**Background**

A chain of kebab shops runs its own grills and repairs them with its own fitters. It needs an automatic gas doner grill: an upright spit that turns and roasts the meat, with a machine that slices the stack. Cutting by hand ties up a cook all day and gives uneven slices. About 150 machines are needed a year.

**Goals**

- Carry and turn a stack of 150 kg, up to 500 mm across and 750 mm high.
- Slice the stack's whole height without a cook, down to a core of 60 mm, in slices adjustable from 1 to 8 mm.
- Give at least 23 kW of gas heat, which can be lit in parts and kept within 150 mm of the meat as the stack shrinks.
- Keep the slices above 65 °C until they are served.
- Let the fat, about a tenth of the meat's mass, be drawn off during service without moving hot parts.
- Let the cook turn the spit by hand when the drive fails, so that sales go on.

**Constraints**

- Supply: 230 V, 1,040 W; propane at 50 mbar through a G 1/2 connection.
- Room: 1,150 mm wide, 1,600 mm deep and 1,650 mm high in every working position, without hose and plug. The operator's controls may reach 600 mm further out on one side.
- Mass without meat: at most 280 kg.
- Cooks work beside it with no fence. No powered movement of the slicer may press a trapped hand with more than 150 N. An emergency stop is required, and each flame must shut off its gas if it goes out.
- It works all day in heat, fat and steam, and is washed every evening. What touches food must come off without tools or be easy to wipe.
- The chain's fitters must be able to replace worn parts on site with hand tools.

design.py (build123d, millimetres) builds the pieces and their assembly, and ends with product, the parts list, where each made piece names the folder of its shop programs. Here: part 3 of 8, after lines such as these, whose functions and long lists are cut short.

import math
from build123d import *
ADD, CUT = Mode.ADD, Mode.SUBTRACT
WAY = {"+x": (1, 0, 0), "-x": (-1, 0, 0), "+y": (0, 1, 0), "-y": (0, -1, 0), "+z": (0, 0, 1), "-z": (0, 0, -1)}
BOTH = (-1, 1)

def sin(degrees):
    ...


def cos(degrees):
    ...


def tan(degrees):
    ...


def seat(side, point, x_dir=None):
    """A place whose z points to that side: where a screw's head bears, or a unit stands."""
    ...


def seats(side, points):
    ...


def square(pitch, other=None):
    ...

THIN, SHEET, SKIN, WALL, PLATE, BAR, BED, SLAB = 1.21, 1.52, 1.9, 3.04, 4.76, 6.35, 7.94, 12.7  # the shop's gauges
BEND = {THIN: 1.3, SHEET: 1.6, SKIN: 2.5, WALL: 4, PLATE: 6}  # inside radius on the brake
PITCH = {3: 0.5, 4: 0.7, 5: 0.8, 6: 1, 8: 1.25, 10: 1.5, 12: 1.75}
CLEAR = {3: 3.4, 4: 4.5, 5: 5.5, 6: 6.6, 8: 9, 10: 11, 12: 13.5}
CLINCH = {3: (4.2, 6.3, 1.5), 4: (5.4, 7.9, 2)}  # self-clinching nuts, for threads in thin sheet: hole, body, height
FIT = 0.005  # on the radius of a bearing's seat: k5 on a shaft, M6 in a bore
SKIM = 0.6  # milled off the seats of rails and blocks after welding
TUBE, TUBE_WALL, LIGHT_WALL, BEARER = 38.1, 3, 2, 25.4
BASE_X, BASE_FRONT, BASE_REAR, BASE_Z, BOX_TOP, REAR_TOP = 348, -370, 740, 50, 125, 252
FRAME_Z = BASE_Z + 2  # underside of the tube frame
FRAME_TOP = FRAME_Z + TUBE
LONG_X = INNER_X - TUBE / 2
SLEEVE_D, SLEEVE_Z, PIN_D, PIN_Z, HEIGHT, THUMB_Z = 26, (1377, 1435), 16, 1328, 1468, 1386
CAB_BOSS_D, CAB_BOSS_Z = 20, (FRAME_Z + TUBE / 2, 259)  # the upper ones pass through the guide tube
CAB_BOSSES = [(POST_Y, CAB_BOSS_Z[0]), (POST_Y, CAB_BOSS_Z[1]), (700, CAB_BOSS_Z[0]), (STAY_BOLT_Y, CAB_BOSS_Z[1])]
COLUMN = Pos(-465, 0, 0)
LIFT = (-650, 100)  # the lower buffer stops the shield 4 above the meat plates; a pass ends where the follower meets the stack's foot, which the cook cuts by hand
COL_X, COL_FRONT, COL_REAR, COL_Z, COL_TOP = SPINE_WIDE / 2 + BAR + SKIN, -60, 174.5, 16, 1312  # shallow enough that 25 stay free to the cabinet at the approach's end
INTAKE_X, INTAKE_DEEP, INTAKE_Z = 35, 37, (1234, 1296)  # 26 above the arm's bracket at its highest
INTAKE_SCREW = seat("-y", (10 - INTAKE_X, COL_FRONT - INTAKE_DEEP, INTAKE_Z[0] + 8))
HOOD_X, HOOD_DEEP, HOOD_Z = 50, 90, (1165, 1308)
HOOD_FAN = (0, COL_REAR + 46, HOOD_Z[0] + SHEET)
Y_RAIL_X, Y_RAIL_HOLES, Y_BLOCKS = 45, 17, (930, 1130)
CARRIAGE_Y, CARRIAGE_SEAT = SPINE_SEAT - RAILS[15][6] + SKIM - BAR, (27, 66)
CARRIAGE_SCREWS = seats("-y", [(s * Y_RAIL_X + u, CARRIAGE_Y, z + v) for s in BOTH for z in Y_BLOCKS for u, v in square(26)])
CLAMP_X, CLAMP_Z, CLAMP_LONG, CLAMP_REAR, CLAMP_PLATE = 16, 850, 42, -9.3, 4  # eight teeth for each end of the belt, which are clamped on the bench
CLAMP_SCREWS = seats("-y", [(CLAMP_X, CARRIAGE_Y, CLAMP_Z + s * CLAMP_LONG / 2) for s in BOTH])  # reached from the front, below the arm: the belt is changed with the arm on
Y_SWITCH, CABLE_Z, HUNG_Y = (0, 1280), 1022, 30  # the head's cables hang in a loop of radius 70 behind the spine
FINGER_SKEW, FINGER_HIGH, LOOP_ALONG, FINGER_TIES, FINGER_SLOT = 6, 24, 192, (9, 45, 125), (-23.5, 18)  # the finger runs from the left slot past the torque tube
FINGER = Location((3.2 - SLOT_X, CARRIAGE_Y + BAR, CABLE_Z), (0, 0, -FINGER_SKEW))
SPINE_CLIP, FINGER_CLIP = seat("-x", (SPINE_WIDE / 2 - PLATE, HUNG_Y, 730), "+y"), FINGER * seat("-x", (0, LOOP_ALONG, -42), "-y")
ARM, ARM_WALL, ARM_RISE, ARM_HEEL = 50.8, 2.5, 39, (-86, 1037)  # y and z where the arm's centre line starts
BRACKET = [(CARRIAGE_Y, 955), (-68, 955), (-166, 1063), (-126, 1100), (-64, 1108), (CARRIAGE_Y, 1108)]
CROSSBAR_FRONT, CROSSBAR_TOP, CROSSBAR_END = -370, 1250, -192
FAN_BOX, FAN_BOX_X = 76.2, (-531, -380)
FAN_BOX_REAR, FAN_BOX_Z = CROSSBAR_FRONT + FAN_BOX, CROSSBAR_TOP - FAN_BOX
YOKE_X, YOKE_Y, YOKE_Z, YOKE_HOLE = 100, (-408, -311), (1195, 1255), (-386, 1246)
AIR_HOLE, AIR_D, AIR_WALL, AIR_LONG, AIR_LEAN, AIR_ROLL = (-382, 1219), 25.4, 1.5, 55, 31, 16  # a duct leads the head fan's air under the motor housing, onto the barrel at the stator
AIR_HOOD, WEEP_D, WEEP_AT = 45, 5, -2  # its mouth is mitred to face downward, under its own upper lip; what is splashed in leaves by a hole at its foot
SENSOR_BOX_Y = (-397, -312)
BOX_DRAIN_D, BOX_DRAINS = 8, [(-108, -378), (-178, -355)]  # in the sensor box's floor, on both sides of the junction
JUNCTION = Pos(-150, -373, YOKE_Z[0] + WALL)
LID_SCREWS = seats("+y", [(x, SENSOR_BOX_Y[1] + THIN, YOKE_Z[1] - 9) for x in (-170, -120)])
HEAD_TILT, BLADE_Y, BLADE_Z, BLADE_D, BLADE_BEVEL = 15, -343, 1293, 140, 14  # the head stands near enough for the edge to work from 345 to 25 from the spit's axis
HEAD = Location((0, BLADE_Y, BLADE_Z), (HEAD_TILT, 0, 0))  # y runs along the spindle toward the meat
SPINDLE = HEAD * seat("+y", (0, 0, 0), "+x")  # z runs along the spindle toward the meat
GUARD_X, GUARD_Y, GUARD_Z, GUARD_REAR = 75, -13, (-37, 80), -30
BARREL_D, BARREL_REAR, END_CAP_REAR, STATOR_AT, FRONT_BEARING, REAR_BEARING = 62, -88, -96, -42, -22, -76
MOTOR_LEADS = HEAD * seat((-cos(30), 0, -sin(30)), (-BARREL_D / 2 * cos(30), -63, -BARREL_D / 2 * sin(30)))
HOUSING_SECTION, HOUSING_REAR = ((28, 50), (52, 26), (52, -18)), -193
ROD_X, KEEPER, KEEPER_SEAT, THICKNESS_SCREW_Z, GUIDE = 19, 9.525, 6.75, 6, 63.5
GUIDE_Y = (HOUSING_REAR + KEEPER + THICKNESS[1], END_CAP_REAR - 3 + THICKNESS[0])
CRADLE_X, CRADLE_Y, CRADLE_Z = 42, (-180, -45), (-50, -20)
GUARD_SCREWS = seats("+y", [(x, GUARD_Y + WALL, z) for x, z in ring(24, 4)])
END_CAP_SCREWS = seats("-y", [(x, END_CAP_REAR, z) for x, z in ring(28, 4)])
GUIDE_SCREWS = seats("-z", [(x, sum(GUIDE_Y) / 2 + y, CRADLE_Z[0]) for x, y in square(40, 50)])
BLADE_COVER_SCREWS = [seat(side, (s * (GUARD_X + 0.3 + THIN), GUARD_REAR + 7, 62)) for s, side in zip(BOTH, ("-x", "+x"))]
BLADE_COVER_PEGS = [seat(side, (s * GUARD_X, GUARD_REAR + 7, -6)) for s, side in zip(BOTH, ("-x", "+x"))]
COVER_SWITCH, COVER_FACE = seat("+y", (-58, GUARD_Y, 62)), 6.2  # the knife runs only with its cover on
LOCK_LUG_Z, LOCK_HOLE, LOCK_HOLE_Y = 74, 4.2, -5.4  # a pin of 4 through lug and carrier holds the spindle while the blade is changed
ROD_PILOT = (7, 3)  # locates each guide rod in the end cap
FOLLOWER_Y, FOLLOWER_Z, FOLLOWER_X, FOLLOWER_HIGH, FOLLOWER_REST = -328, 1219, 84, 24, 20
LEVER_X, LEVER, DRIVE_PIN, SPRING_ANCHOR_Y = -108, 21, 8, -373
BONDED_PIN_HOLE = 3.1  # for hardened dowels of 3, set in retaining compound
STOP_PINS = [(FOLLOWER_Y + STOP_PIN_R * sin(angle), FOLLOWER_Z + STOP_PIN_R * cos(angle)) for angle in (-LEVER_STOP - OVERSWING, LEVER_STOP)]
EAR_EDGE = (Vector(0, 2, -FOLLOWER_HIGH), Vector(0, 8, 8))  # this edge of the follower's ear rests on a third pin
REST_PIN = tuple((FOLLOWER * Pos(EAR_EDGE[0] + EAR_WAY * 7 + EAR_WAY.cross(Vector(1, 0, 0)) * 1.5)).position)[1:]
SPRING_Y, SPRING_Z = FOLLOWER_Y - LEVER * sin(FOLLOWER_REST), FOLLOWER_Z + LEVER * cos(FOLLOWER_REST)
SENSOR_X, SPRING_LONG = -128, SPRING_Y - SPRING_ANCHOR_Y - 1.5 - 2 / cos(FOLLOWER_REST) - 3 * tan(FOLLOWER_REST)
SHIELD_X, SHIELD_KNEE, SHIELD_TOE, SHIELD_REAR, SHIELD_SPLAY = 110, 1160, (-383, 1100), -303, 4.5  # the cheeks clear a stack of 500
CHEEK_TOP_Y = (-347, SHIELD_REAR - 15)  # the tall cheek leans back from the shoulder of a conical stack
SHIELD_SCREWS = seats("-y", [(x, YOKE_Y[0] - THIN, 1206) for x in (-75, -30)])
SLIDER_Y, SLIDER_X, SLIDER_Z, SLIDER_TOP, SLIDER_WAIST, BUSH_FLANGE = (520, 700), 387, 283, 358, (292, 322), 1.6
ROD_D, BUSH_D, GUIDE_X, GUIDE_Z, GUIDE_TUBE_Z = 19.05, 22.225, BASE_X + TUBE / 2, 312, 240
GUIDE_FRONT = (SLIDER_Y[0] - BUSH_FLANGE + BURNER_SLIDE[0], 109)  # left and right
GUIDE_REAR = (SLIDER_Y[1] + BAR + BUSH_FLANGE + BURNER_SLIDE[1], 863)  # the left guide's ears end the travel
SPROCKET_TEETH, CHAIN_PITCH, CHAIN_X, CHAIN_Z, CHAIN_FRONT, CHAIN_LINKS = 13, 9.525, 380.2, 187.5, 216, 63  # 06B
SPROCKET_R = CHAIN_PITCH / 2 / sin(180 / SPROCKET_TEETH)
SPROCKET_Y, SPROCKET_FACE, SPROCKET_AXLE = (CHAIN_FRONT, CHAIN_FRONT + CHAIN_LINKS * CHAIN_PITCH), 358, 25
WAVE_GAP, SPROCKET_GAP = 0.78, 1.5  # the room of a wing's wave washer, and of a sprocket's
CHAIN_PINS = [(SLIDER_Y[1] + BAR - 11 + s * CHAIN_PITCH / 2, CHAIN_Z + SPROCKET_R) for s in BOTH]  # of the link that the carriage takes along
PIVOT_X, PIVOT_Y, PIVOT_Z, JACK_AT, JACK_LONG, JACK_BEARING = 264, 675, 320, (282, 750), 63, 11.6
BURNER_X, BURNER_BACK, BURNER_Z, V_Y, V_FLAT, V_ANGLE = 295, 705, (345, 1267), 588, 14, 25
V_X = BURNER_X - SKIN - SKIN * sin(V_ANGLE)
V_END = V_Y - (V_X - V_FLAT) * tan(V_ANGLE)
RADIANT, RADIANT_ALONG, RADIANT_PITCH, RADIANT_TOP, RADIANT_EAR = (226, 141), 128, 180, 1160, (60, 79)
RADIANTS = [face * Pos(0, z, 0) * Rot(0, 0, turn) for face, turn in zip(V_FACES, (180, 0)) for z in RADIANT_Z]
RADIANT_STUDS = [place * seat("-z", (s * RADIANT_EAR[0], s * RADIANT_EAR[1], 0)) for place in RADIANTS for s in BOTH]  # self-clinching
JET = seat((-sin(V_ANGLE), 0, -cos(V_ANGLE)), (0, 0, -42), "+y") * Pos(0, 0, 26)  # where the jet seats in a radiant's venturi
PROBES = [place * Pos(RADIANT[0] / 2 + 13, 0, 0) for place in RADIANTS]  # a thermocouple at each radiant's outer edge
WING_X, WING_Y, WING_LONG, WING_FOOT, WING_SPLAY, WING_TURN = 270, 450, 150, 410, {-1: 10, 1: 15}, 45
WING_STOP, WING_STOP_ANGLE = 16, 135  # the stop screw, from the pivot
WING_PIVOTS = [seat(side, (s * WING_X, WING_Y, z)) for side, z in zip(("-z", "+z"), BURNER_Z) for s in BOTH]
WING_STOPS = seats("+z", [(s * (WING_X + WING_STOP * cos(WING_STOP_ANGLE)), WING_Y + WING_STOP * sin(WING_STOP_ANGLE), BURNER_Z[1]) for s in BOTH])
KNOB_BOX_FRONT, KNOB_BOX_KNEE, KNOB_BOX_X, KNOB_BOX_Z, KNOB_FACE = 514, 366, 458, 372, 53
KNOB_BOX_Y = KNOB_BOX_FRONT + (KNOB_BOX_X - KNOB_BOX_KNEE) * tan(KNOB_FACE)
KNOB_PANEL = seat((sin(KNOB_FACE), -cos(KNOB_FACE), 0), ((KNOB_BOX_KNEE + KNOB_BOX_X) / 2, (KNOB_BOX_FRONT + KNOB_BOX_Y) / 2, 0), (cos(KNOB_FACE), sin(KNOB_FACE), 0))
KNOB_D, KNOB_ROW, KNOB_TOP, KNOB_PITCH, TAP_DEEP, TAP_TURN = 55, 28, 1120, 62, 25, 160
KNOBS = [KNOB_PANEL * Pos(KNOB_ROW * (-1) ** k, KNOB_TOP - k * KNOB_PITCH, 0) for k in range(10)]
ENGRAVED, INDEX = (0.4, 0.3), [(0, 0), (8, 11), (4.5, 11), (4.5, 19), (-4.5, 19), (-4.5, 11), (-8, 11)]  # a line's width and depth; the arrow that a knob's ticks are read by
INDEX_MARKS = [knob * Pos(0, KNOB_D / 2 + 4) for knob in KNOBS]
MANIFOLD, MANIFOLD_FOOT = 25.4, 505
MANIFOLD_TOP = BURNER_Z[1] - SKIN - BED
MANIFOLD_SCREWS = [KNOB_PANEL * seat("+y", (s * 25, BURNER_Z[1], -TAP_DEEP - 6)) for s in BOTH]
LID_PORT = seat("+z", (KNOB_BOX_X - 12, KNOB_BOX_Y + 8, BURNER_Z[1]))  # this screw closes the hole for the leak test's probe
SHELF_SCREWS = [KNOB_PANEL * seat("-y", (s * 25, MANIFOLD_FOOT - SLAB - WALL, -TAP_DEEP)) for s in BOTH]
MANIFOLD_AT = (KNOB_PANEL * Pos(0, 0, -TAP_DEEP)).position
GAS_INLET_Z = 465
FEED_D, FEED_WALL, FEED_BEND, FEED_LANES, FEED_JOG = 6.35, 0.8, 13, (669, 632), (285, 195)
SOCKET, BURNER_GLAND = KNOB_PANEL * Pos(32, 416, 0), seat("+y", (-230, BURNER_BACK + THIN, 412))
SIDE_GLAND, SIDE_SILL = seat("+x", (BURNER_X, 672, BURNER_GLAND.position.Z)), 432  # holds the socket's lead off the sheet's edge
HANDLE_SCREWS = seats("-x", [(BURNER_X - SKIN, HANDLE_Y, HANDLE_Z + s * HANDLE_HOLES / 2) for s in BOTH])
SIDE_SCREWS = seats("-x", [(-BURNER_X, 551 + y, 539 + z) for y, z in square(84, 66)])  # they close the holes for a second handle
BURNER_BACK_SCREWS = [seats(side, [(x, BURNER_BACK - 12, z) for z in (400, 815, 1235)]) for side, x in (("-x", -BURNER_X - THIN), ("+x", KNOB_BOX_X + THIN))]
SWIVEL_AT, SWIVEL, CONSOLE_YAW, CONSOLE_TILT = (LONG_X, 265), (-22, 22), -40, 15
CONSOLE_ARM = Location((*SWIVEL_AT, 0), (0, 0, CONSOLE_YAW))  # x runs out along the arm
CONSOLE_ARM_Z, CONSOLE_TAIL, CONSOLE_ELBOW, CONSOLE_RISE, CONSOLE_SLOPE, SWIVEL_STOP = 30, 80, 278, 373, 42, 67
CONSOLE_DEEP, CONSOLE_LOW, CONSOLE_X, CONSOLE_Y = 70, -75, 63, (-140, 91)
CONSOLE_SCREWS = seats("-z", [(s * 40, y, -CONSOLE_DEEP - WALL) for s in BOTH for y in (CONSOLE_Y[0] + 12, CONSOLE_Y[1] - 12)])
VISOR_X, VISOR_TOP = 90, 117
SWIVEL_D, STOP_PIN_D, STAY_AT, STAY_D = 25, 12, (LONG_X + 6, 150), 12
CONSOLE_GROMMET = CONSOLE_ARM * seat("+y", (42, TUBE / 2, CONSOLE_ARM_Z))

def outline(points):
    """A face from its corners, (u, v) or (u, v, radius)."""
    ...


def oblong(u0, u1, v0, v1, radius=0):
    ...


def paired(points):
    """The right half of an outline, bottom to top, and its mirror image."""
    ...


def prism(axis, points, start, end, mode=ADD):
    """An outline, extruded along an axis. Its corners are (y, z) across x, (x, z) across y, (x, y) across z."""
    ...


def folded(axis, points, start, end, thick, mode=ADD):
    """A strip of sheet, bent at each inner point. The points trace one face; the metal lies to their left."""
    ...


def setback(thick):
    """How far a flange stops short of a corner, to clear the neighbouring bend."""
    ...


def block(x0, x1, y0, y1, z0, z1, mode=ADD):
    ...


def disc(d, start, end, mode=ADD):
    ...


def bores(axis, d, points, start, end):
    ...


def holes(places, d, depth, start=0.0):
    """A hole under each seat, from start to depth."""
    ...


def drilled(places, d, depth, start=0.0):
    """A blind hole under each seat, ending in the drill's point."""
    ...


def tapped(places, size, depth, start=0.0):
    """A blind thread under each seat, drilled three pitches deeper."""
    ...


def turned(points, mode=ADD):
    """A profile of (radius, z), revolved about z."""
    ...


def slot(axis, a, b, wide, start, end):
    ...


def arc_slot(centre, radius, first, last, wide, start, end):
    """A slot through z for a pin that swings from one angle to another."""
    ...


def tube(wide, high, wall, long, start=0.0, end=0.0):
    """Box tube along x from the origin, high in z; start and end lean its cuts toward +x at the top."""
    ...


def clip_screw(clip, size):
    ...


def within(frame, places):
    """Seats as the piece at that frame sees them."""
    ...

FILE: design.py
def make_intake_roof():
    """Covers the column's air vents."""
    with BuildPart() as p:
        folded("x", [(COL_FRONT, INTAKE_Z[1] + 8), (COL_FRONT - 14, INTAKE_Z[1] + 8), (COL_FRONT - INTAKE_DEEP, INTAKE_Z[1] - 9), (COL_FRONT - INTAKE_DEEP, INTAKE_Z[0])], THIN - INTAKE_X, INTAKE_X - THIN, THIN)
        holes([INTAKE_SCREW], CLINCH[4][0], THIN)
    return p.part


def make_intake_cheek():
    with BuildPart() as p:
        prism("x", [(COL_FRONT - 0.3, INTAKE_Z[0]), (COL_FRONT - 0.3, INTAKE_Z[1] + 8), (COL_FRONT - 14, INTAKE_Z[1] + 8, 2.5), (COL_FRONT - INTAKE_DEEP, INTAKE_Z[1] - 9, 2.5), (COL_FRONT - INTAKE_DEEP, INTAKE_Z[0])], 0, THIN)
    return p.part


HOOD = [(COL_REAR + SHEET, HOOD_Z[0]), (COL_REAR + HOOD_DEEP, HOOD_Z[0]), (COL_REAR + HOOD_DEEP, HOOD_Z[0] + 52), (COL_REAR + 16, HOOD_Z[1]), (COL_REAR + SHEET, HOOD_Z[1])]


def make_motor_hood():
    with BuildPart() as p:
        folded("x", HOOD, SHEET - HOOD_X, HOOD_X - SHEET, SHEET)
        bores("z", 57, [HOOD_FAN[:2]], HOOD_Z[0], HOOD_FAN[2])
        bores("z", CLEAR[4], [(x, HOOD_FAN[1] + y) for x, y in square(50)], HOOD_Z[0], HOOD_FAN[2])
    return p.part


def make_hood_cheek():
    with BuildPart() as p:
        prism("x", [HOOD[0], *[(*corner, BEND[SHEET] + SHEET) for corner in HOOD[1:-1]], HOOD[-1]], 0, SHEET)
    return p.part


def make_grille():
    """Holds a fan's filter: rings on a cross."""
    with BuildPart() as p:
        prism("z", oblong(-35.5, 35.5, -35.5, 35.5, 3), 0, SHEET)
        for outer in (9, 16, 23, 30):
            with BuildSketch():
                Circle(outer)
                Circle(outer - 5.2, mode=CUT)
                Rectangle(2, 70, mode=CUT)
                Rectangle(70, 2, mode=CUT)
            extrude(amount=SHEET, mode=CUT)
        bores("z", CLEAR[4], square(50), 0, SHEET)
    return p.part


# ================================================================ lift carriage and arm
def make_lift_carriage(milled=True):
    with BuildPart() as p:
        prism("y", [(-63, Y_BLOCKS[0] - 22, 3), (CLAMP_X - 10, Y_BLOCKS[0] - 22, 3), (CLAMP_X - 10, CLAMP_Z - CLAMP_LONG, 3), (CLAMP_X + 10, CLAMP_Z - CLAMP_LONG, 3), (CLAMP_X + 10, Y_BLOCKS[0] - 22, 3),
                    (63, Y_BLOCKS[0] - 22, 3), (63, Y_BLOCKS[1] + 22, 3), (12, Y_BLOCKS[1] + 22, 3), (12, Y_SWITCH[1] - LIFT[1] + 8, 3), (-12, Y_SWITCH[1] - LIFT[1] + 8, 3), (-12, Y_BLOCKS[1] + 22, 3),
                    (-63, Y_BLOCKS[1] + 22, 3)], CARRIAGE_Y, CARRIAGE_Y + BAR)  # the upper tongue trips the home switch, the lower one takes the belt's clamp
        for s in BOTH * milled:
            block(*[s * x for x in CARRIAGE_SEAT], CARRIAGE_Y + BAR - SKIM, CARRIAGE_Y + BAR, 0, HEIGHT, CUT)
        holes(CARRIAGE_SCREWS, CLEAR[4], BAR)
        holes(CLAMP_SCREWS, CLEAR[4], BAR)
        prism("y", oblong(-35, FINGER.position.X, CABLE_Z - 8, CABLE_Z + 8, 3), CARRIAGE_Y, CARRIAGE_Y + BAR, CUT)  # for the head's cable
    return p.part


def make_cable_finger():  # stands between the belt's smooth back and the head's cables, which are tied to it; it reaches through the spine, and carries their loop's moving end
    root, half = PLATE * tan(FINGER_SKEW), FINGER_HIGH / 2
    with BuildPart() as p:
        prism("x", [(root, -half), (LOOP_ALONG - 22, -half, 4), (LOOP_ALONG - 22, -52, 3), (LOOP_ALONG + 8, -52, 3), (LOOP_ALONG + 8, half, 12), (root, half)], 0, PLATE)
        bores("x", 6, [(y, s * (half + 1)) for y in FINGER_TIES for s in BOTH], 0, PLATE)  # notches for the ties
        holes(within(FINGER, [clip_screw(FINGER_CLIP, 13)]), 5, 8)
    return p.part


def make_bracket_blade(notched=False):
    """One of the two plates that come out through the column's slots."""
    with BuildPart() as p:
        prism("x", BRACKET, 0, BAR)
        if notched:  # the head's cable lies in it
            prism("x", oblong(-79, -30, CABLE_Z - 8, CABLE_Z + 12, 4), 0, BAR, CUT)
    return p.part


def make_bracket_web():
    """Closes the bracket from below."""
    with BuildPart() as p:
        prism("z", oblong(-ARM / 2, ARM / 2, 0, math.dist(*BRACKET[1:3]) - 12), 0, WALL)
    return p.part


def make_bracket_lid():
    with BuildPart() as p:
        prism("z", oblong(-ARM / 2, ARM / 2, 0, math.dist(*BRACKET[3:5]) - 8), 0, WALL)
    return p.part


def make_arm():
    with BuildPart() as p:
        tube(ARM, ARM, ARM_WALL, (ARM_HEEL[0] - FAN_BOX_REAR) / cos(ARM_RISE), 0, ARM_RISE)
    return p.part


def make_fan_box():
    with BuildPart() as p:
        tube(FAN_BOX, FAN_BOX, LIGHT_WALL, FAN_BOX_X[1] - FAN_BOX_X[0] - WALL)
        bores("y", 24, [(COLUMN.position.X - FAN_BOX_X[0], -4)], 0, FAN_BOX)  # cable from the arm
    return p.part


def make_fan_bulkhead():
    half = FAN_BOX / 2 - LIGHT_WALL - 0.1
    with BuildPart() as p:
        prism("z", oblong(-half, half, -half, half, 2), -PLATE, 0)
        disc(57, -PLATE, 0, CUT)
        bores("z", 4, square(50), -PLATE, 0)
    return p.part


def make_fan_box_end():
    with BuildPart() as p:
        prism("x", oblong(CROSSBAR_FRONT, FAN_BOX_REAR, FAN_BOX_Z, CROSSBAR_TOP, 3), FAN_BOX_X[1] - WALL, FAN_BOX_X[1])
        bores("x", 40, [(CROSSBAR_FRONT + ARM / 2, CROSSBAR_TOP - ARM / 2)], FAN_BOX_X[1] - WALL, FAN_BOX_X[1])
    return p.part


def make_crossbar():
    with BuildPart() as p:
        tube(ARM, ARM, LIGHT_WALL, CROSSBAR_END - FAN_BOX_X[1])
    return p.part


def make_crossbar_flange():
    with BuildPart() as p:
        prism("x", oblong(SENSOR_BOX_Y[0], SENSOR_BOX_Y[1], *YOKE_Z, 3), CROSSBAR_END, CROSSBAR_END + PLATE)
        bores("x", 40, [(CROSSBAR_FRONT + ARM / 2, CROSSBAR_TOP - ARM / 2)], CROSSBAR_END, CROSSBAR_END + PLATE)
    return p.part


def make_sensor_box():
    (front, rear), (low, high) = SENSOR_BOX_Y, YOKE_Z
    with BuildPart() as p:
        folded("x", [(front, high), (front, low), (rear, low), (rear, high)], CROSSBAR_END + PLATE, -YOKE_X, WALL)
        holes(LID_SCREWS, 3, 6)
        holes([JUNCTION], 3, WALL)
        bores("z", BOX_DRAIN_D, BOX_DRAINS, low, low + WALL)
    return p.part


def make_sensor_lid():
    (front, rear), high = SENSOR_BOX_Y, YOKE_Z[1] + 1.3
    with BuildPart() as p:
        folded("x", [(rear + THIN, high - 17), (rear + THIN, high + THIN), (front - THIN, high + THIN), (front - THIN, high - 12)], CROSSBAR_END, -YOKE_X - 0.5, THIN)
        holes(LID_SCREWS, CLEAR[3], THIN)
    return p.part


def make_sensor_plate():
    with BuildPart() as p:
        prism("x", oblong(FOLLOWER_Y - 20, SENSOR_BOX_Y[1] - WALL - BEND[WALL], YOKE_Z[0] + WALL, FOLLOWER_Z + 20, 1), SENSOR_X - WALL, SENSOR_X)
        bores("x", 12.2, [(FOLLOWER_Y, FOLLOWER_Z)], SENSOR_X - WALL, SENSOR_X)
    return p.part


def make_yoke():
    (front, rear), left = YOKE_Y, -YOKE_X
    floor = BLADE_Z + (front - BLADE_Y) * tan(HEAD_TILT) + CRADLE_Z[0] / cos(HEAD_TILT)
    with BuildPart() as p:
        folded("z", [(left, rear), (left, front), (YOKE_X, front), (YOKE_X, rear)], *YOKE_Z, PLATE)
        block(-CRADLE_X, CRADLE_X, front, front + PLATE, floor, YOKE_Z[1], CUT)
        holes(SHIELD_SCREWS, 4, 8)
        bores("x", 10, [(FOLLOWER_Y, FOLLOWER_Z)], left, left + PLATE)  # the follower's bush
        bores("x", 12, [(FOLLOWER_Y, FOLLOWER_Z)], YOKE_X - PLATE, YOKE_X)  # the pull pin, M12 x 1.5
        bores("x", 3, [(SPRING_ANCHOR_Y, SPRING_Z)], left, left + PLATE)
        bores("x", BONDED_PIN_HOLE, [*STOP_PINS, REST_PIN], left, left + PLATE)
        bores("x", 7, [YOKE_HOLE], left, left + PLATE)  # the cover switch's cable
        bores("x", 22, [AIR_HOLE], left, left + PLATE)  # cooling air and the motor's cable
    return p.part


def make_air_duct():
    with BuildPart() as p:
        disc(AIR_D, -AIR_D, AIR_LONG + AIR_D)
        disc(AIR_D - 2 * AIR_WALL, -AIR_D, AIR_LONG + AIR_D, CUT)
        split(bisect_by=Plane((0, 0, 0), z_dir=(sin(AIR_LEAN), 0, cos(AIR_LEAN))))
        split(bisect_by=Plane((0, 0, AIR_LONG), z_dir=(-sin(AIR_HOOD), 0, -cos(AIR_HOOD))))
        holes([Rot(0, 0, -AIR_ROLL) * seat("+x", (AIR_D / 2, 0, WEEP_AT))], WEEP_D, 2 * AIR_WALL)
    return p.part


def make_follower():
    with BuildPart() as p:
        prism("x", [(-WALL, 0), (-WALL, -FOLLOWER_HIGH), (0, -FOLLOWER_HIGH), (0, 0)], -FOLLOWER_X, FOLLOWER_X)
    return p.part


def make_follower_ear():
    with BuildPart() as p:
        prism("x", [(-14, -10, 5), (-7, -FOLLOWER_HIGH, 2), (EAR_EDGE[0].Y, EAR_EDGE[0].Z, 2), (EAR_EDGE[1].Y, EAR_EDGE[1].Z, 7), (-14, 8, 5)], 0, WALL)
        bores("x", 6.3, [(0, 0)], 0, WALL)
        bores("x", 3.2, [(-DRIVE_PIN, 0)], 0, WALL)
    return p.part


def make_follower_shaft():
    """Passes the follower's angle to the sensor; z runs toward the follower from the cheek's inner face."""
    face, end = YOKE_X - PLATE - FOLLOWER_X - WALL - 0.3, SENSOR_X + 6 + YOKE_X - PLATE
    with BuildPart() as p:
        turned([(3.04, end), (3.7, end), (3.97, end + 0.3), (3.97, 1.1), (11, 1.1), (11.5, 1.6), (11.5, face), (3, face), (3, face + 2.6), (2.4, face + 3.2), (0, face + 3.2), (0, end + 3), (3.04, end + 3)])
        bores("z", BONDED_PIN_HOLE, [(-DRIVE_PIN, 0)], 0, face)
        bores("y", 4, [(0, LEVER_X + YOKE_X - PLATE)], -5, 5)
    return p.part


def make_shield():
    front, (toe_y, toe_z) = YOKE_Y[0] - THIN, SHIELD_TOE
    with BuildPart() as p:
        folded("x", [(front, YOKE_Z[1]), (front, SHIELD_KNEE), (toe_y, toe_z)], -SHIELD_X - 5, SHIELD_X + 5, THIN)
        prism("z", paired([(SHIELD_X, front - 1), (SHIELD_X, front + 2), (SHIELD_X + 40 * tan(SHIELD_SPLAY), front + 42)]), toe_z - 5, YOKE_Z[1], Mode.INTERSECT)
        prism("y", oblong(-CRADLE_X - 2, CRADLE_X + 2, 1220, YOKE_Z[1] + 5, 2), front, YOKE_Y[0], CUT)
        holes(SHIELD_SCREWS, CLEAR[4], THIN)
        slot("y", (-10, 1197), (58, 1197), 5, front, YOKE_Y[0])
        slot("y", (42, 1209), (80, 1209), 5, front, YOKE_Y[0])
    return p.part


def shield_cheek_outline():
    return [(YOKE_Y[0] - THIN, SHIELD_KNEE), SHIELD_TOE, (SHIELD_REAR - 34, SHIELD_TOE[1], 4), (SHIELD_REAR, 1132, 4)]


def make_right_shield_cheek():
    (front, rear), pin = CHEEK_TOP_Y, (FOLLOWER_Y, FOLLOWER_Z)
    with BuildPart() as p:
        folded("y", [(SHIELD_X + THIN, 1300), (SHIELD_X + THIN, 1334), (SHIELD_X - 9, 1345)], front, rear, THIN)
        prism("x", [*shield_cheek_outline(), (SHIELD_REAR, 1245), (rear, 1310), (front, 1310), (front, 1328), (YOKE_Y[0] + 15, 1268), (YOKE_Y[0] - THIN, YOKE_Z[1])], SHIELD_X, SHIELD_X + THIN)
        slot("x", pin, (pin[0] + 40 * cos(HEAD_TILT), pin[1] + 40 * sin(HEAD_TILT)), 19, SHIELD_X, SHIELD_X + THIN)  # it slides off the pull pin for washing
    return p.part


def make_left_shield_cheek():
    with BuildPart() as p:
        prism("x", [*shield_cheek_outline(), (SHIELD_REAR, YOKE_Z[0] - 3, 4), (YOKE_Y[0] - THIN, YOKE_Z[0] - 3)], -SHIELD_X - THIN, -SHIELD_X)
    return p.part


# ---------------------------------------------------------------- knife; y runs along the spindle
def make_cradle():
    low, high = CRADLE_Z
    with BuildPart() as p:
        folded("y", [(-CRADLE_X, high), (-CRADLE_X, low), (CRADLE_X, low), (CRADLE_X, high)], *CRADLE_Y, WALL)
        holes(GUIDE_SCREWS, CLEAR[5], WALL)
        prism("x", oblong(-76, 0, -40, 0, 4), -CRADLE_X, -CRADLE_X + WALL, CUT)  # the air duct's mouth and the motor's cable
    return p.part


def make_cradle_end():
    low, high = CRADLE_Z
    with BuildPart() as p:
        prism("y", [(-CRADLE_X, high), (-CRADLE_X, low, 7), (CRADLE_X, low, 7), (CRADLE_X, high)], CRADLE_Y[0] - SHEET, CRADLE_Y[0])
    return p.part


def make_guide_block():
    floor = CRADLE_Z[0] + WALL
    with BuildPart() as p:
        prism("y", oblong(-GUIDE / 2, GUIDE / 2, floor, floor + GUIDE), *GUIDE_Y)
        bores("y", 12, [(s * ROD_X, 0) for s in BOTH], *GUIDE_Y)
        tapped([seat("-y", (0, GUIDE_Y[0], THICKNESS_SCREW_Z))], 6, 26)
        tapped(GUIDE_SCREWS, 5, WALL + 11, WALL)
    return p.part


def make_guide_rod():
    long, pilot, neck = END_CAP_REAR - HOUSING_REAR - KEEPER, ROD_PILOT[0] / 2 - 0.005, ROD_PILOT[1]
    with BuildPart() as p:
        turned([(0, -long), (4.4, -long), (4.98, 0.6 - long), (4.98, 0), (pilot, 0), (pilot, neck - 0.5), (3, neck), (2.3, neck), (2.3, neck + 2), (3, neck + 2.7), (3, neck + 8.3), (2.3, neck + 9), (0, neck + 9)])
        tapped([seat("-z", (0, 0, -long))], 4, 10)
        bores("x", 3, [(0, -long / 2)], -5, 5)  # for a tommy bar; no bush runs here
    return p.part


def make_keeper():  # traps the thickness screw's head
    with BuildPart() as p:
        prism("y", oblong(-28.575, 28.575, -9, 16.4), HOUSING_REAR, HOUSING_REAR + KEEPER)
        bores("y", CLEAR[4], [(s * ROD_X, 0) for s in BOTH], HOUSING_REAR, HOUSING_REAR + KEEPER)
        bores("y", 6.2, [(0, THICKNESS_SCREW_Z)], HOUSING_REAR, HOUSING_REAR + KEEPER)
        bores("y", 12.5, [(0, THICKNESS_SCREW_Z)], HOUSING_REAR, HOUSING_REAR + KEEPER_SEAT)
    return p.part


def make_motor_housing():
    with BuildPart() as p:
        folded("y", [*HOUSING_SECTION[::-1], *[(-x, z) for x, z in HOUSING_SECTION]], HOUSING_REAR, GUARD_Y - 0.5, SHEET)
        for y in (-150, -55):  # the cooling air leaves here, and under the lower edges
            slot("x", (y - 5, -2), (y + 5, -2), 3, -60, 60)
    return p.part


def make_housing_end():
    with BuildPart() as p:
        prism("y", paired([(*corner, 3) for corner in HOUSING_SECTION[::-1]]), HOUSING_REAR - WALL, HOUSING_REAR)
        bores("y", 7, [(0, THICKNESS_SCREW_Z)], HOUSING_REAR - WALL, HOUSING_REAR)  # for the key that sets the thickness
        bores("y", CLEAR[4], [(s * ROD_X, 0) for s in BOTH], HOUSING_REAR - WALL, HOUSING_REAR)
    return p.part


def make_motor_barrel():  # z along the spindle
    r = BARREL_D / 2
    with BuildPart() as p:
        turned([(25.6, BARREL_REAR), (r - 0.5, BARREL_REAR), (r, BARREL_REAR + 0.5), (r, GUARD_Y - 0.5), (r - 0.5, GUARD_Y), (13.5, GUARD_Y), (13, GUARD_Y - 0.8), (13, GUARD_Y - 7), (11, GUARD_Y - 7), (11, FRONT_BEARING), (15.99, FRONT_BEARING),
                (15.99, FRONT_BEARING - 12.4), (16.6, FRONT_BEARING - 13), (23.7, FRONT_BEARING - 13), (23.7, STATOR_AT), (25.02, STATOR_AT), (25.02, BARREL_REAR + 0.6)])
        tapped(within(HEAD.inverse() * SPINDLE, GUARD_SCREWS), 4, WALL + 9, WALL)
        tapped(within(HEAD.inverse() * SPINDLE, END_CAP_SCREWS), 3, 17, 8)
        holes(within(SPINDLE, [MOTOR_LEADS]), 8, 9)  # the gland of the motor's leads
    return p.part


BEARING_SPRING = 1.4


def make_motor_end_cap():  # z along the spindle; the rear bearing slides in it, against its wave washer
    r, floor = BARREL_D / 2, REAR_BEARING - 8 - BEARING_SPRING
    with BuildPart() as p:
        turned([(0, END_CAP_REAR), (r - 0.5, END_CAP_REAR), (r, END_CAP_REAR + 0.5), (r, BARREL_REAR), (25, BARREL_REAR), (25, REAR_BEARING - 0.6), (24.4, REAR_BEARING), (14.5, REAR_BEARING), (14.01, REAR_BEARING - 0.5),
                (14.01, floor), (11.5, floor), (11.5, REAR_BEARING - 10), (0, REAR_BEARING - 10)])
        holes(within(HEAD.inverse() * SPINDLE, END_CAP_SCREWS), CLEAR[3], 8)
        rods = seats("-z", [(s * ROD_X, 0, END_CAP_REAR) for s in BOTH])
        tapped(rods, 6, ROD_PILOT[1] + 11)
        holes(rods, ROD_PILOT[0], ROD_PILOT[1] + 0.5)
    return p.part


BLADE_THICK, CARRIER_THICK, DRIVE_DOG = SKIN, 7, 13  # the dog's radius
SPINDLE_NOSE, DIMPLE = 11.96, (2.6, 1.4)  # the carrier slides on by hand; its set screw's dog drives in a dimple, and the blade screw clamps it to the shoulder
CARRIER_SCREW, CARRIER_SCREW_LONG = seat("-x", (-SPINDLE_NOSE / 2, 0, LOCK_HOLE_Y)), 12


def make_knife_spindle():
    back, shoulder = REAR_BEARING - 8, -BLADE_THICK - CARRIER_THICK
    with BuildPart() as p:
        turned([(0, back), (5.5, back), (6 + FIT, back + 0.5), (6 + FIT, REAR_BEARING), (8, REAR_BEARING), (8, STATOR_AT - 20), (12.5, STATOR_AT - 20), (12.98, STATOR_AT - 19.5), (12.98, STATOR_AT), (14.5, STATOR_AT), (14.5, STATOR_AT + 3),
                (9.3, STATOR_AT + 3), (9.3, FRONT_BEARING - 9), (7.5 + FIT, FRONT_BEARING - 9), (7.5 + FIT, shoulder - 0.8), (7, shoulder), (SPINDLE_NOSE / 2, shoulder), (SPINDLE_NOSE / 2, -0.7), (5.6, -0.3), (0, -0.3)])
        tapped([seat("+z", (0, 0, -0.3))], 6, 12)
        drilled([CARRIER_SCREW], *DIMPLE)
    return p.part


def make_blade_carrier():
    back = -BLADE_THICK - CARRIER_THICK
    with BuildPart() as p:
        turned([(6.4, back), (18.5, back), (19, back + 0.5), (19, -BLADE_THICK), (6, -BLADE_THICK), (6, back + 0.4)])
        bores("z", 4, [(DRIVE_DOG, 0)], back, 0)
        drilled([seat((0, s, 0), (0, s * 19, LOCK_HOLE_Y)) for s in BOTH], LOCK_HOLE, 7)
        holes([CARRIER_SCREW], 4, 1, -14)
    return p.part


def make_blade(ground=True):
    with BuildPart() as p:
        turned([(6.05, 0), (BLADE_D / 2, 0), (BLADE_D / 2 - ground * BLADE_THICK / tan(BLADE_BEVEL), -BLADE_THICK), (6.05, -BLADE_THICK)])
        bores("z", 4.3, [(DRIVE_DOG, 0)], -BLADE_THICK, 0)
    return p.part


def make_guard():
    with BuildPart() as p:
        folded("z", [(GUARD_X, GUARD_REAR), (GUARD_X, GUARD_Y + WALL), (-GUARD_X, GUARD_Y + WALL), (-GUARD_X, GUARD_REAR)], *GUARD_Z, WALL)
        bores("y", 22, [(0, 0)], GUARD_Y, GUARD_Y + WALL)
        holes(GUARD_SCREWS, CLEAR[4], WALL)
        holes([COVER_SWITCH], 8.2, 0, -WALL)
        holes(BLADE_COVER_SCREWS + BLADE_COVER_PEGS, CLINCH[4][0], 6)
    return p.part


def make_lock_lug():
    with BuildPart() as p:
        prism("z", [(-12, GUARD_Y + WALL), (12, GUARD_Y + WALL), (9, 2, 3), (-9, 2, 3)], LOCK_LUG_Z, LOCK_LUG_Z + WALL)
        bores("z", LOCK_HOLE, [(0, LOCK_HOLE_Y)], LOCK_LUG_Z, LOCK_LUG_Z + WALL)
    return p.part


def make_blade_cover():
    side, face, top, gap = GUARD_X + 0.3 + THIN, COVER_FACE, GUARD_Z[1] + 2, setback(THIN)
    with BuildPart() as p:
        folded("z", [(side, GUARD_REAR), (side, face), (-side, face), (-side, GUARD_REAR)], -18, top - gap, THIN)
        folded("x", [(face, 0), (face, top), (GUARD_REAR + 6, top)], gap - side, side - gap, THIN)
        holes(BLADE_COVER_SCREWS, CLEAR[4], THIN)
        _, y, z = BLADE_COVER_PEGS[0].position
        slot("x", (y, z), (GUARD_REAR - 5, z), 7.5, -side, side)  # slides over the pegs, so that it comes off without a tool
    return p.part


# ================================================================ burner guides and carriage
def make_guide_tube(k):
    with BuildPart() as p:
        tube(TUBE, TUBE, LIGHT_WALL, GUIDE_REAR[k] - GUIDE_FRONT[k])
        bores("z", 4.5, [(60, 0)], -TUBE, 0)  # vent for welding
        if k == 0:
            bores("y", CAB_BOSS_D, [(y - GUIDE_FRONT[k], z - GUIDE_TUBE_Z - TUBE / 2) for y, z in CAB_BOSSES[1::2]], -TUBE, TUBE)
    return p.part


def make_guide_ear():
    with BuildPart() as p:
        prism("y", [(-TUBE / 2, GUIDE_TUBE_Z), (TUBE / 2, GUIDE_TUBE_Z), (TUBE / 2, GUIDE_Z + TUBE / 2, TUBE / 2), (-TUBE / 2, GUIDE_Z + TUBE / 2, TUBE / 2)], 0, PLATE)
        bores("y", CLEAR[8], [(0, GUIDE_Z)], 0, PLATE)
    return p.part


def make_burner_rod(k):
    long = GUIDE_REAR[k] - GUIDE_FRONT[k]
    with BuildPart() as p:
        disc(ROD_D, 0, long)
        tapped([seat("-z", (0, 0, 0)), seat("+z", (0, 0, long))], 8, 18)
    return p.part

def make_carriage_beam(front):
    """Upright, the burner rests on the front one's horns."""
    low, high = SLIDER_WAIST
    horn = [(BURNER_X + 3, high, 4), (BURNER_X, BURNER_Z[0], 1), (BURNER_X - 16, BURNER_Z[0], 1), (BURNER_X - 19, high, 4)]
    with BuildPart() as p:
        prism("y", paired([(BASE_X - 10, low), (BASE_X + 1, SLIDER_Z), (SLIDER_X, SLIDER_Z), (SLIDER_X, SLIDER_TOP), (BASE_X - 4, SLIDER_TOP, 2), (BASE_X - 4, high, 6), *horn * front]), 0, BAR)
        bores("y", BUSH_D, [(s * GUIDE_X, GUIDE_Z) for s in BOTH], 0, BAR)
    return p.part


def make_carriage_side(finger=False):
    front, rear = SLIDER_Y[0], SLIDER_Y[1] + BAR
    with BuildPart() as p:
        prism("x", oblong(front, rear, SLIDER_Z, SLIDER_TOP, 2), 0, WALL)
        prism("x", oblong(front + 14, rear - 20, SLIDER_Z + 12, SLIDER_TOP - 16, 3), 0, WALL, CUT)
        if finger:  # reaches down to the chain's connecting link
            prism("x", oblong(rear - 22, rear, CHAIN_Z + SPROCKET_R - 5, SLIDER_Z + 8, 2), 0, WALL)
            bores("x", 3.2, CHAIN_PINS, 0, WALL)
    return p.part


def make_pivot_bar():  # carries the burner between the beams
    low, high = SLIDER_WAIST
    with BuildPart() as p:
        prism("x", [(SLIDER_Y[0] + BAR, low), (SLIDER_Y[1], low), (SLIDER_Y[1], high), (PIVOT_Y + 14, high, 3), (PIVOT_Y + 6, PIVOT_Z + 10, 8), (PIVOT_Y - 12, PIVOT_Z + 10, 8), (PIVOT_Y - 50, high), (SLIDER_Y[0] + BAR, high)], 0, BED)
        bores("x", 10.1, [(PIVOT_Y, PIVOT_Z)], 0, BED)
    return p.part


def make_burner_lug():
    with BuildPart() as p:
        prism("x", [(PIVOT_Y - 45, BURNER_Z[0]), (PIVOT_Y - 45, BURNER_Z[0] - 8), (PIVOT_Y - 8, PIVOT_Z - 12, 11), (PIVOT_Y + 10, PIVOT_Z - 12, 11), (PIVOT_Y + 22, BURNER_Z[0] - 8), (PIVOT_Y + 22, BURNER_Z[0])], 0, SLAB)
        bores("x", 8, [(PIVOT_Y, PIVOT_Z)], 0, SLAB)
    return p.part


JACK_TURNS = (-2.5, 7.5)  # the star screw pulls the tongue down, and tilts the burner back against its weight
JACK_NUT_Z = BURNER_Z[0] - SLAB + JACK_TURNS[0] * PITCH[10]  # two nuts, jammed together, end its travel both ways and catch the tongue
JACK_PAD_Z = JACK_NUT_Z - 10 - JACK_TURNS[1] * PITCH[10]


def make_jack_pad():
    x, y = JACK_AT
    with BuildPart() as p:
        prism("z", [(PIVOT_X - 6, SLIDER_Y[1] + BAR), (x + 24, SLIDER_Y[1] + BAR), (x + 16, y + 15, 8), (x - 16, y + 15, 8)], JACK_PAD_Z - SLAB, JACK_PAD_Z)
        bores("z", 10, [JACK_AT], JACK_PAD_Z - SLAB, JACK_PAD_Z)
    return p.part


def make_jack_tongue():  # lies under the burner's side wall
    x, y = JACK_AT
    with BuildPart() as p:
        prism("z", oblong(PIVOT_X, PIVOT_X + 40, BURNER_BACK - 95, y + 17, 6), BURNER_Z[0] - SLAB, BURNER_Z[0])
        slot("z", (x, y - 3.5), (x, y), CLEAR[10], BURNER_Z[0] - SLAB, BURNER_Z[0])
    return p.part


def make_sprocket_bracket(end):
    """Hangs under the right guide tube; y and z from the sprocket's axis. Its flange covers the chain's turn."""
    with BuildPart() as p:
        folded("z", [(SPROCKET_FACE - PLATE, 26), (SPROCKET_FACE - PLATE, -36), (SPROCKET_FACE + 30, -36)], -24, 20, PLATE)
        prism("x", [(-16, 20), (26, 20), (26, GUIDE_TUBE_Z - CHAIN_Z), (-16, GUIDE_TUBE_Z - CHAIN_Z)], SPROCKET_FACE - PLATE, SPROCKET_FACE)
        bores("x", 8, [(0, 0)], SPROCKET_FACE - PLATE, SPROCKET_FACE)
        if end > 0:
            mirror(about=Plane.XZ, mode=Mode.REPLACE)
    return p.part


def make_chain_guard():
    with BuildPart() as p:
        folded("z", [(SPROCKET_FACE + 40, SPROCKET_Y[1] - 18), (SPROCKET_FACE + 40, SPROCKET_Y[1] + 36 + SKIN), (SPROCKET_FACE + 8, SPROCKET_Y[1] + 36 + SKIN)], CHAIN_Z - 52, CHAIN_Z + 34, SKIN)
        bores("x", 18, [(SPROCKET_Y[1], CHAIN_Z)], SPROCKET_FACE + 36, SPROCKET_FACE + 40)
    return p.part


# ================================================================ burner
def make_burner_face():
    """The V that carries the radiants."""
    wide, high = RADIANT
    with BuildPart() as p:
        folded("z", [(-V_X, V_END), (-V_FLAT, V_Y), (V_FLAT, V_Y), (V_X, V_END)], BURNER_Z[0] + WALL, BURNER_Z[1] - SKIN, SKIN)
        with Locations(*RADIANTS):
            Box(wide + 0.6, high + 0.6, 3 * SKIN, mode=CUT)
        holes(RADIANT_STUDS, 4, 0, -SKIN)
        holes(PROBES, 6.2, SKIN)
    return p.part


def make_radiant_bar():
    """Deflects the heat above a radiant; from the face of the V."""
    with BuildPart() as p:
        folded("x", [(13, 0), (13, 14), (-2, 14), (-14, 8)], -122, 128, THIN)
    return p.part


def make_centre_strip():
    with BuildPart() as p:
        prism("y", oblong(-10, 10, BURNER_Z[0] + WALL + 4, BURNER_Z[1] - SKIN - 2), V_Y - WALL, V_Y)
    return p.part


def burner_plan():
    ear = WING_X - 28
    return paired([(V_FLAT, V_Y - 1), (ear, V_Y - 1 - (ear - V_FLAT) * tan(V_ANGLE), 3), (ear + 8, WING_Y - 9, 8), (WING_X + 9, WING_Y - 9, 9), (WING_X + 9, V_END + 1, 2), (BURNER_X, V_END + 1), (BURNER_X, BURNER_BACK, 3)])


def make_burner_top():
    with BuildPart() as p:
        prism("z", burner_plan(), BURNER_Z[1] - SKIN, BURNER_Z[1])
        holes(WING_PIVOTS[2:] + WING_STOPS, 4.1, SKIN)
    return p.part


def make_burner_bottom():
    with BuildPart() as p:
        prism("z", burner_plan(), BURNER_Z[0], BURNER_Z[0] + WALL)
        holes(WING_PIVOTS[:2], 4.1, WALL)
        for x in range(-200, 101, 50):  # primary air
            slot("z", (x, 620), (x, 670), 20, BURNER_Z[0], BURNER_Z[0] + WALL)
    return p.part


def make_left_burner_side():
    with BuildPart() as p:
        prism("x", oblong(V_END - 2, BURNER_BACK - 2, BURNER_Z[0] + WALL, BURNER_Z[1] - SKIN), -BURNER_X, SKIN - BURNER_X)
        holes(BURNER_BACK_SCREWS[0] + SIDE_SCREWS, CLINCH[4][0], 4)
    return p.part


def make_right_burner_side():
    low, high = BURNER_Z[0] + WALL, BURNER_Z[1] - SKIN
    with BuildPart() as p:
        prism("x", [(V_END - 2, low), (BURNER_BACK, low), (BURNER_BACK, SIDE_SILL), (600, SIDE_SILL, 8), (600, 1215, 8), (BURNER_BACK, 1215), (BURNER_BACK, high), (V_END - 2, high)], BURNER_X - SKIN, BURNER_X)  # open to the knob box, for the gas lines
        holes(HANDLE_SCREWS, CLEAR[6], SKIN)
        holes([SIDE_GLAND], 16.3, SKIN)
    return p.part


KNOB_BOX = [(BURNER_X, KNOB_BOX_FRONT), (KNOB_BOX_KNEE, KNOB_BOX_FRONT), (KNOB_BOX_X, KNOB_BOX_Y), (KNOB_BOX_X, BURNER_BACK - 2)]
SOCKET_SCREWS = [SOCKET * Pos(x, y, 4) for x, y in square(38)]


def make_knob_panel(engraved=True):
    with BuildSketch() as arrow:
        add(outline(INDEX))
        offset(amount=ENGRAVED[0] / 2, kind=Kind.INTERSECTION)
        offset(amount=-ENGRAVED[0], kind=Kind.INTERSECTION, mode=CUT)
    with BuildPart() as p:
        folded("z", KNOB_BOX, KNOB_BOX_Z + SKIN, BURNER_Z[1] - SKIN, SKIN)
        holes(KNOBS, 13.5, SKIN)  # wide, for taps that are backed off to point at the panel
        holes([SOCKET], 42, SKIN)
        holes(SOCKET_SCREWS, CLINCH[3][0], 6)
        holes(BURNER_BACK_SCREWS[1], CLINCH[4][0], 4)
        for mark in INDEX_MARKS * engraved:
            extrude(mark * arrow.face(), ENGRAVED[1], dir=way(KNOB_PANEL, "-z"), mode=CUT)
    return p.part


def make_knob_box_end(lid):
    with BuildPart() as p:
        z = BURNER_Z[1] - SKIN if lid else KNOB_BOX_Z
        prism("z", [KNOB_BOX[0], (*KNOB_BOX[1], 4.4), (*KNOB_BOX[2], 4.4), (KNOB_BOX_X, BURNER_BACK, 3), (BURNER_X, BURNER_BACK)], z, z + SKIN)
        if lid:
            holes(MANIFOLD_SCREWS, CLEAR[5], SKIN)
            holes([LID_PORT], CLINCH[4][0], SKIN)
        else:  # air rises from here past the taps, and no gas can gather
            for x in range(315, 400, 20):
                slot("z", (x, 600), (x, 680), 8, z, z + SKIN)
    return p.part


def make_burner_back():
    left, right, back = -BURNER_X - THIN, KNOB_BOX_X + THIN, BURNER_BACK + THIN
    with BuildPart() as p:
        folded("z", [(right, BURNER_BACK - 24), (right, back), (left, back), (left, BURNER_BACK - 24)], BURNER_Z[0] + WALL, BURNER_Z[1] - 1, THIN)
        block(BURNER_X + 2, right, BURNER_BACK - 24, back, BURNER_Z[0], KNOB_BOX_Z, CUT)
        holes(BURNER_BACK_SCREWS[0] + BURNER_BACK_SCREWS[1], CLEAR[4], THIN)
        bores("y", 24, [(MANIFOLD_AT.X, GAS_INLET_Z)], BURNER_BACK, back)
        holes([BURNER_GLAND], 16.3, THIN)
        for z in (1200, 1220):  # the hot air leaves here
            for x in range(-260, 341, 100):
                slot("y", (x, z), (x + 80, z), 8, BURNER_BACK, back)
    return p.part


def make_wing(side):
    """A hinged heat shield, from its pivot."""
    low, high, web, start = BURNER_Z[0] - WAVE_GAP - SHEET, BURNER_Z[1] + WAVE_GAP + SHEET, 12 + SHEET, WING_STOP_ANGLE - WING_SPLAY[side]
    with BuildPart() as p:
        folded("y", [(0, low), (web, low), (web, high), (0, high)], -26, 2, SHEET)
        folded("z", [(web - 16, -WING_LONG - 14), (web, -WING_LONG + 14), (web, 2)], WING_FOOT, high - setback(SHEET) - 1, SHEET)
        for z in (low, high - SHEET):
            prism("z", [(8, -26), (8, 14, 4), (-6, 26, 6), (-25, 17, 6), (-25, -8, 6), (0, -26)], z, z + SHEET)
            bores("z", 5.2, [(0, 0)], z, z + SHEET)
        arc_slot((0, 0), WING_STOP, start, start + WING_TURN, 7.1, high - SHEET, high)
        if side < 0:
            mirror(about=Plane.YZ, mode=Mode.REPLACE)
    return p.part


MANIFOLD_PLACE = KNOB_PANEL * seat("+x", (0, MANIFOLD_FOOT, -TAP_DEEP), "+y")
MANIFOLD_FOOT_PLACE = Location((MANIFOLD_AT.X, MANIFOLD_AT.Y, MANIFOLD_FOOT), (0, 0, KNOB_FACE))
TAPS = [place * Rot(0, 0, 180 * (1 - k % 2)) for k, place in enumerate(KNOBS)]  # x points to the manifold
TAP_INLET, TAP_ELBOW, TAP_NUT = KNOB_ROW - MANIFOLD / 2, 62, 3
TAP_SHOULDER = TAP_INLET - TAP_NUT - 0.6
TAP_GALLERY = 7.8  # the rear taps are left-handed: a gallery of this radius leads the gas round to the plug's far side, so all ten plugs and knobs stand alike


def make_manifold():
    with BuildPart() as p:
        tube(MANIFOLD, MANIFOLD, PLATE, MANIFOLD_TOP - MANIFOLD_FOOT)
        holes(within(MANIFOLD_PLACE, [place * seat("-x", (TAP_INLET, 0, -TAP_DEEP)) for place in TAPS]), 10, 6)  # M10 x 1
    return p.part


def make_manifold_head():
    with BuildPart() as p:
        prism("y", oblong(-33, 33, -TAP_DEEP - 17, -TAP_DEEP + 17, 3), MANIFOLD_TOP, MANIFOLD_TOP + BED)
        holes(within(KNOB_PANEL, MANIFOLD_SCREWS), 5, 12)
    return p.part


def make_manifold_foot():
    with BuildPart() as p:
        prism("z", oblong(-33, 33, -17, 17, 3), -SLAB, 0)
        disc(20.955, -SLAB, 0, CUT)  # G 1/2
        holes(within(MANIFOLD_FOOT_PLACE, SHELF_SCREWS), 5, WALL + SLAB)
    return p.part


def make_manifold_shelf():  # takes the pull of the hose and the fitter's spanner
    top = MANIFOLD_FOOT - SLAB
    with BuildPart() as p:
        prism("y", paired([(17, -8, 4), (17, -38, 2), (36, -38, 4), (60, -12, 4), (60, -SKIN)]), top - WALL, top)
        holes(within(KNOB_PANEL, SHELF_SCREWS), CLEAR[5], WALL)
    return p.part


def feed_path(k):
    """From tap k to its jet: the rear row of taps feeds the left radiants. Each line keeps to a lane of its own."""
    tap, jet, lane = (KNOBS[k] * Pos(0, 0, -TAP_ELBOW)).position, (RADIANTS[k // 2 + 5 * (k % 2)] * JET).position, FEED_LANES[k % 2] + 7 * (k // 2)
    return [(tap.X, tap.Y + 8, tap.Z), (tap.X, lane, tap.Z), (FEED_JOG[0], lane, tap.Z), (FEED_JOG[1], lane, jet.Z), (jet.X, lane, jet.Z), (jet.X, jet.Y + 6, jet.Z)]


def make_feed_tube(k):
    with BuildPart() as p:
        with BuildLine():
            FilletPolyline(*feed_path(k), radius=FEED_BEND)
        with BuildSketch(Plane(feed_path(k)[0], z_dir=WAY["+y"])):
            Circle(FEED_D / 2)
            Circle(FEED_D / 2 - FEED_WALL, mode=CUT)
        sweep()
    return p.part


# ================================================================ console
def make_console_arm():
    with BuildPart() as p:
        tube(TUBE, TUBE, LIGHT_WALL, CONSOLE_TAIL + CONSOLE_ELBOW, 0, -CONSOLE_SLOPE / 2)
        bores("z", SWIVEL_D + 5, [(CONSOLE_TAIL, 0)], -TUBE, TUBE)
        bores("z", STOP_PIN_D + 0.2, [(CONSOLE_TAIL - SWIVEL_STOP, 0)], -TUBE, TUBE)
        holes(within(CONSOLE_ARM * Pos(-CONSOLE_TAIL, 0, CONSOLE_ARM_Z), [CONSOLE_GROMMET]), 14, 4)
    return p.part


def make_swivel_sleeve():  # runs greased on its post
    bore, r = SWIVEL_D / 2 + 0.1, SWIVEL_D / 2 + 2.45
    with BuildPart() as p:
        turned([(bore + 0.4, 0), (r - 0.6, 0), (r, 0.6), (r, TUBE - 0.6), (r - 0.6, TUBE), (bore + 0.4, TUBE), (bore, TUBE - 0.4), (bore, 0.4)])
    return p.part


def make_console_riser():
    with BuildPart() as p:
        tube(TUBE, TUBE, LIGHT_WALL, CONSOLE_RISE, CONSOLE_SLOPE / 2, CONSOLE_SLOPE - CONSOLE_TILT)
    return p.part


FRICTION_WASHER = FRAME_Z - CONSOLE_ARM_Z - TUBE / 2
SWIVEL_PLATE_Z = CONSOLE_ARM_Z - TUBE / 2 - 1


def make_swivel_plate():
    with BuildPart() as p:
        prism("z", [(318, 138, 12), (378, 112, 22), (432, 168, 22), (345, 300, 15), (296, 300, 15), (296, 250, 15)], SWIVEL_PLATE_Z - WALL, SWIVEL_PLATE_Z)
        bores("z", CLEAR[8], [SWIVEL_AT], 0, SWIVEL_PLATE_Z)
        bores("z", CLEAR[6], [STAY_AT], 0, SWIVEL_PLATE_Z)
    return p.part


def make_quadrant():  # its slot ends the console's swing
    edge, y = LONG_X - TUBE / 2, SWIVEL_AT[1]
    with BuildPart() as p:
        prism("z", [(edge, y - 10), (edge, y + 88), (edge - 30, y + 78, 20), (edge - 60, y + 42, 30), (edge - 60, y + 5, 12)], FRAME_Z + 1, FRAME_Z + 1 + BAR)
        arc_slot(SWIVEL_AT, SWIVEL_STOP, *[180 + CONSOLE_YAW + end for end in SWIVEL], STOP_PIN_D + 0.2, FRAME_Z, FRAME_TOP)
    return p.part


def make_console_back():
    half = VISOR_X - SHEET
    with BuildPart() as p:
        prism("z", oblong(-half, half, CONSOLE_Y[0], VISOR_TOP - SHEET), -CONSOLE_DEEP - WALL, -CONSOLE_DEEP)
        holes(CONSOLE_SCREWS, CLEAR[4], WALL)
        bores("z", 26, [(0, CONSOLE_LOW)], -CONSOLE_DEEP - WALL, -CONSOLE_DEEP)
    return p.part
